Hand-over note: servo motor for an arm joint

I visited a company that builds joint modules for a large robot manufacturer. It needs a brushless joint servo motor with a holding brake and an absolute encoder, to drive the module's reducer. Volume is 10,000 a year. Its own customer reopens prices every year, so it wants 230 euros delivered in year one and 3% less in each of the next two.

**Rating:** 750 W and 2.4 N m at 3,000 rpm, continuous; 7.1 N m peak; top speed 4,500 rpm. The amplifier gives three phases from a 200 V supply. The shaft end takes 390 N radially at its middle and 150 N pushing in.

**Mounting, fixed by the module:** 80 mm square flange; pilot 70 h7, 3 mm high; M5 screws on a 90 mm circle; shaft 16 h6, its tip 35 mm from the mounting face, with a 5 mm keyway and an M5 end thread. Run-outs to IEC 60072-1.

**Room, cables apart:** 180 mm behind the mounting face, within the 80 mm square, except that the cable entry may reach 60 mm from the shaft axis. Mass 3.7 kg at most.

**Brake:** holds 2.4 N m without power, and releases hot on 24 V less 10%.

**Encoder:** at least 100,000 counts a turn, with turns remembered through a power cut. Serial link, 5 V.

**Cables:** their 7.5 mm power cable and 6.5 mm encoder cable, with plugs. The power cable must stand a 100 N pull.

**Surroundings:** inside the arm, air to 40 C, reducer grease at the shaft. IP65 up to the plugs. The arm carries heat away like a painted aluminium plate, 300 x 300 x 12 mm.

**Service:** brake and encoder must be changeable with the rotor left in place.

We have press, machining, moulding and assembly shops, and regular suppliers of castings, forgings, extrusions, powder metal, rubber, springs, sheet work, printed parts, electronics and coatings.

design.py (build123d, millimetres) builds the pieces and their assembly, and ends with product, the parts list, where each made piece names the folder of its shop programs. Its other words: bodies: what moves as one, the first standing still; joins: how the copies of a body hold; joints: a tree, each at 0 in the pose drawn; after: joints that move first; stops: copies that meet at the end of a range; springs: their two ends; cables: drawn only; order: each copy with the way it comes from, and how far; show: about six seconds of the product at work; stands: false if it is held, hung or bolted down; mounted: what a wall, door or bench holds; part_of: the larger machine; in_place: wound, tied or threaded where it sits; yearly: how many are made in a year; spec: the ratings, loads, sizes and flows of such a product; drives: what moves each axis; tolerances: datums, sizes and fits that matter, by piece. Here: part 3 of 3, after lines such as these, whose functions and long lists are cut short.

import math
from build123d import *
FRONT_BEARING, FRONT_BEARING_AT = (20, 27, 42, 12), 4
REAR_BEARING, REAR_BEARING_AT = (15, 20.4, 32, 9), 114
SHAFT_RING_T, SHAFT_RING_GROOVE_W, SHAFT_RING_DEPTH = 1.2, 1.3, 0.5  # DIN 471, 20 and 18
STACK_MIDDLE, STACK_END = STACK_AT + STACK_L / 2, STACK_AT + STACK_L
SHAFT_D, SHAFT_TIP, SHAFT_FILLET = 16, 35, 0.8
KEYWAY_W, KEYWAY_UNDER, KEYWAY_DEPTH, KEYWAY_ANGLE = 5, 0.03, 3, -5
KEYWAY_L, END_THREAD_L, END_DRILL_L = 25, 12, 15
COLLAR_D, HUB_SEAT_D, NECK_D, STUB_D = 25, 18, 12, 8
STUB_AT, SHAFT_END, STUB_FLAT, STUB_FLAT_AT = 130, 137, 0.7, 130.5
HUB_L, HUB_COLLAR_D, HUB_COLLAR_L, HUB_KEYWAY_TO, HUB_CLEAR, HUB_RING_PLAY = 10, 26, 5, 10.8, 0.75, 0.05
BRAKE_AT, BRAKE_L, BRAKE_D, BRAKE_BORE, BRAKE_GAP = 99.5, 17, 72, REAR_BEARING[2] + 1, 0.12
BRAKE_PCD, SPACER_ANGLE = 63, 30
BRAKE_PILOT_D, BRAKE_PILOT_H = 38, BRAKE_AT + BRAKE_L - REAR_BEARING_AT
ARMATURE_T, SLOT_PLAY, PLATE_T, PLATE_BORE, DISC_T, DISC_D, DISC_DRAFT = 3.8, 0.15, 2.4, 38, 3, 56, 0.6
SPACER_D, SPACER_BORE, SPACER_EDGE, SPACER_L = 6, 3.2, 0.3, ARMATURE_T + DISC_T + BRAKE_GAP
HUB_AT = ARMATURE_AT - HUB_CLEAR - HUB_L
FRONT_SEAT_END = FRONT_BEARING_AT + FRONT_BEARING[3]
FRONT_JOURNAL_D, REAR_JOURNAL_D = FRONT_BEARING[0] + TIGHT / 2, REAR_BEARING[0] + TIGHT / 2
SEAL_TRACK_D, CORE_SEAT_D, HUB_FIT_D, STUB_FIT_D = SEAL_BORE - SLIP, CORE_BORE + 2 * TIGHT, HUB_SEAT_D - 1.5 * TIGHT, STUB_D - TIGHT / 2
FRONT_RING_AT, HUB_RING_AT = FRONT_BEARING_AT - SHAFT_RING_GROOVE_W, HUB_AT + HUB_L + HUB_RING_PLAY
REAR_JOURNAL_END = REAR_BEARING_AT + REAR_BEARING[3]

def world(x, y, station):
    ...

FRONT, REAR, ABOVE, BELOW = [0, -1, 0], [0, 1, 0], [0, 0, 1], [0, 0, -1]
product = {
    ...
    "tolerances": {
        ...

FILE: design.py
        "Shaft": {"general": "ISO 2768-mK", "datums": [[1 - COLLAR_D / 2, 0, FRONT_SEAT_END], [-FRONT_JOURNAL_D / 2, 0, FRONT_SEAT_END - 5], [-REAR_JOURNAL_D / 2, 0, REAR_JOURNAL_END - 3]], "features": [
            {"at": [-SHAFT_D / 2, 0, -SHAFT_TIP / 2], "size": "h6", "position": 0.02, "ra": 0.8},
            {"at": [SHAFT_D / 2 - KEYWAY_DEPTH / 2, 0, KEYWAY_L - SHAFT_TIP], "size": [-KEYWAY_UNDER, 0]},
            {"at": [-SEAL_TRACK_D / 2, 0, 0], "size": "h8", "position": 0.02, "ra": 0.4},
            {"at": [-FRONT_JOURNAL_D / 2, 0, FRONT_SEAT_END - 5], "size": "h5", "ra": 0.4},
            {"at": [-CORE_SEAT_D / 2, 0, STACK_MIDDLE], "size": "js6", "position": 0.02},
            {"at": [-HUB_FIT_D / 2, 0, HUB_AT + HUB_L / 2], "size": "js6", "position": 0.02},
            {"at": [-REAR_JOURNAL_D / 2, 0, REAR_JOURNAL_END - 3], "size": "h5", "ra": 0.4},
            {"at": [-STUB_FIT_D / 2, 0, SHAFT_END - 3], "size": "js5", "position": 0.01, "ra": 0.4},
            *[{"at": [-d / 2 - 0.6, 0, z], "place": 0.05} for d, z in ((HUB_FIT_D, HUB_AT), (REAR_JOURNAL_D, REAR_BEARING_AT), (STUB_D, STUB_AT))],
            *[{"at": [SHAFT_RING_DEPTH / 2 - d / 2, 0, z], "place": 0.05} for d, z in ((FRONT_BEARING[0], FRONT_RING_AT), (HUB_SEAT_D, HUB_RING_AT + SHAFT_RING_GROOVE_W))]]},
        "Brake body": {"general": "ISO 2768-mK", "datums": [[0, -BRAKE_BORE / 2 - 3, 0]], "features": [
            {"at": [BRAKE_PILOT_D / 2, 0, BRAKE_L - BRAKE_PILOT_H / 2], "size": "H8"},
            {"at": [0, -BRAKE_PCD / 2 + 5, BRAKE_L], "place": 0.05}]},
        # These three set the brake's gap
        **{name: {"general": "ISO 2768-mK", "datums": [[r, 0, 0]], "features": [{"at": [r, 0, thickness], "place": band}]} for name, r, thickness, band in (
            ("Brake spacer", (SPACER_D + SPACER_BORE) / 4, SPACER_L, 0.02), ("Brake armature", DISC_D / 2 - 4, ARMATURE_T, 0.01), ("Friction disc", DISC_D / 2 - 4, DISC_T, 0.02))},
    },
    "stands": False,
    "mounted": ["Front flange-1"],
    "spec": {
        # The IP number holds up to the two plugs, which are unsealed and lie inside the arm
        "grams": 3300, "volts": 200, "watts": 750, "ip": 65, "rpm": 3000,
        "mates": [["Front flange-1", "PCD 90"], ["Shaft-1", "M5"]],
        "loads": [{"joint": "shaft", "newton_metres": 7.1},
                  {"on": "Shaft-1", "newtons": 390, "way": [0, 0, -1], "at": world(0, 0, -SHAFT_TIP / 2)},
                  {"on": "Shaft-1", "newtons": 150, "way": REAR, "at": world(0, 0, -SHAFT_TIP)}],
    },
}
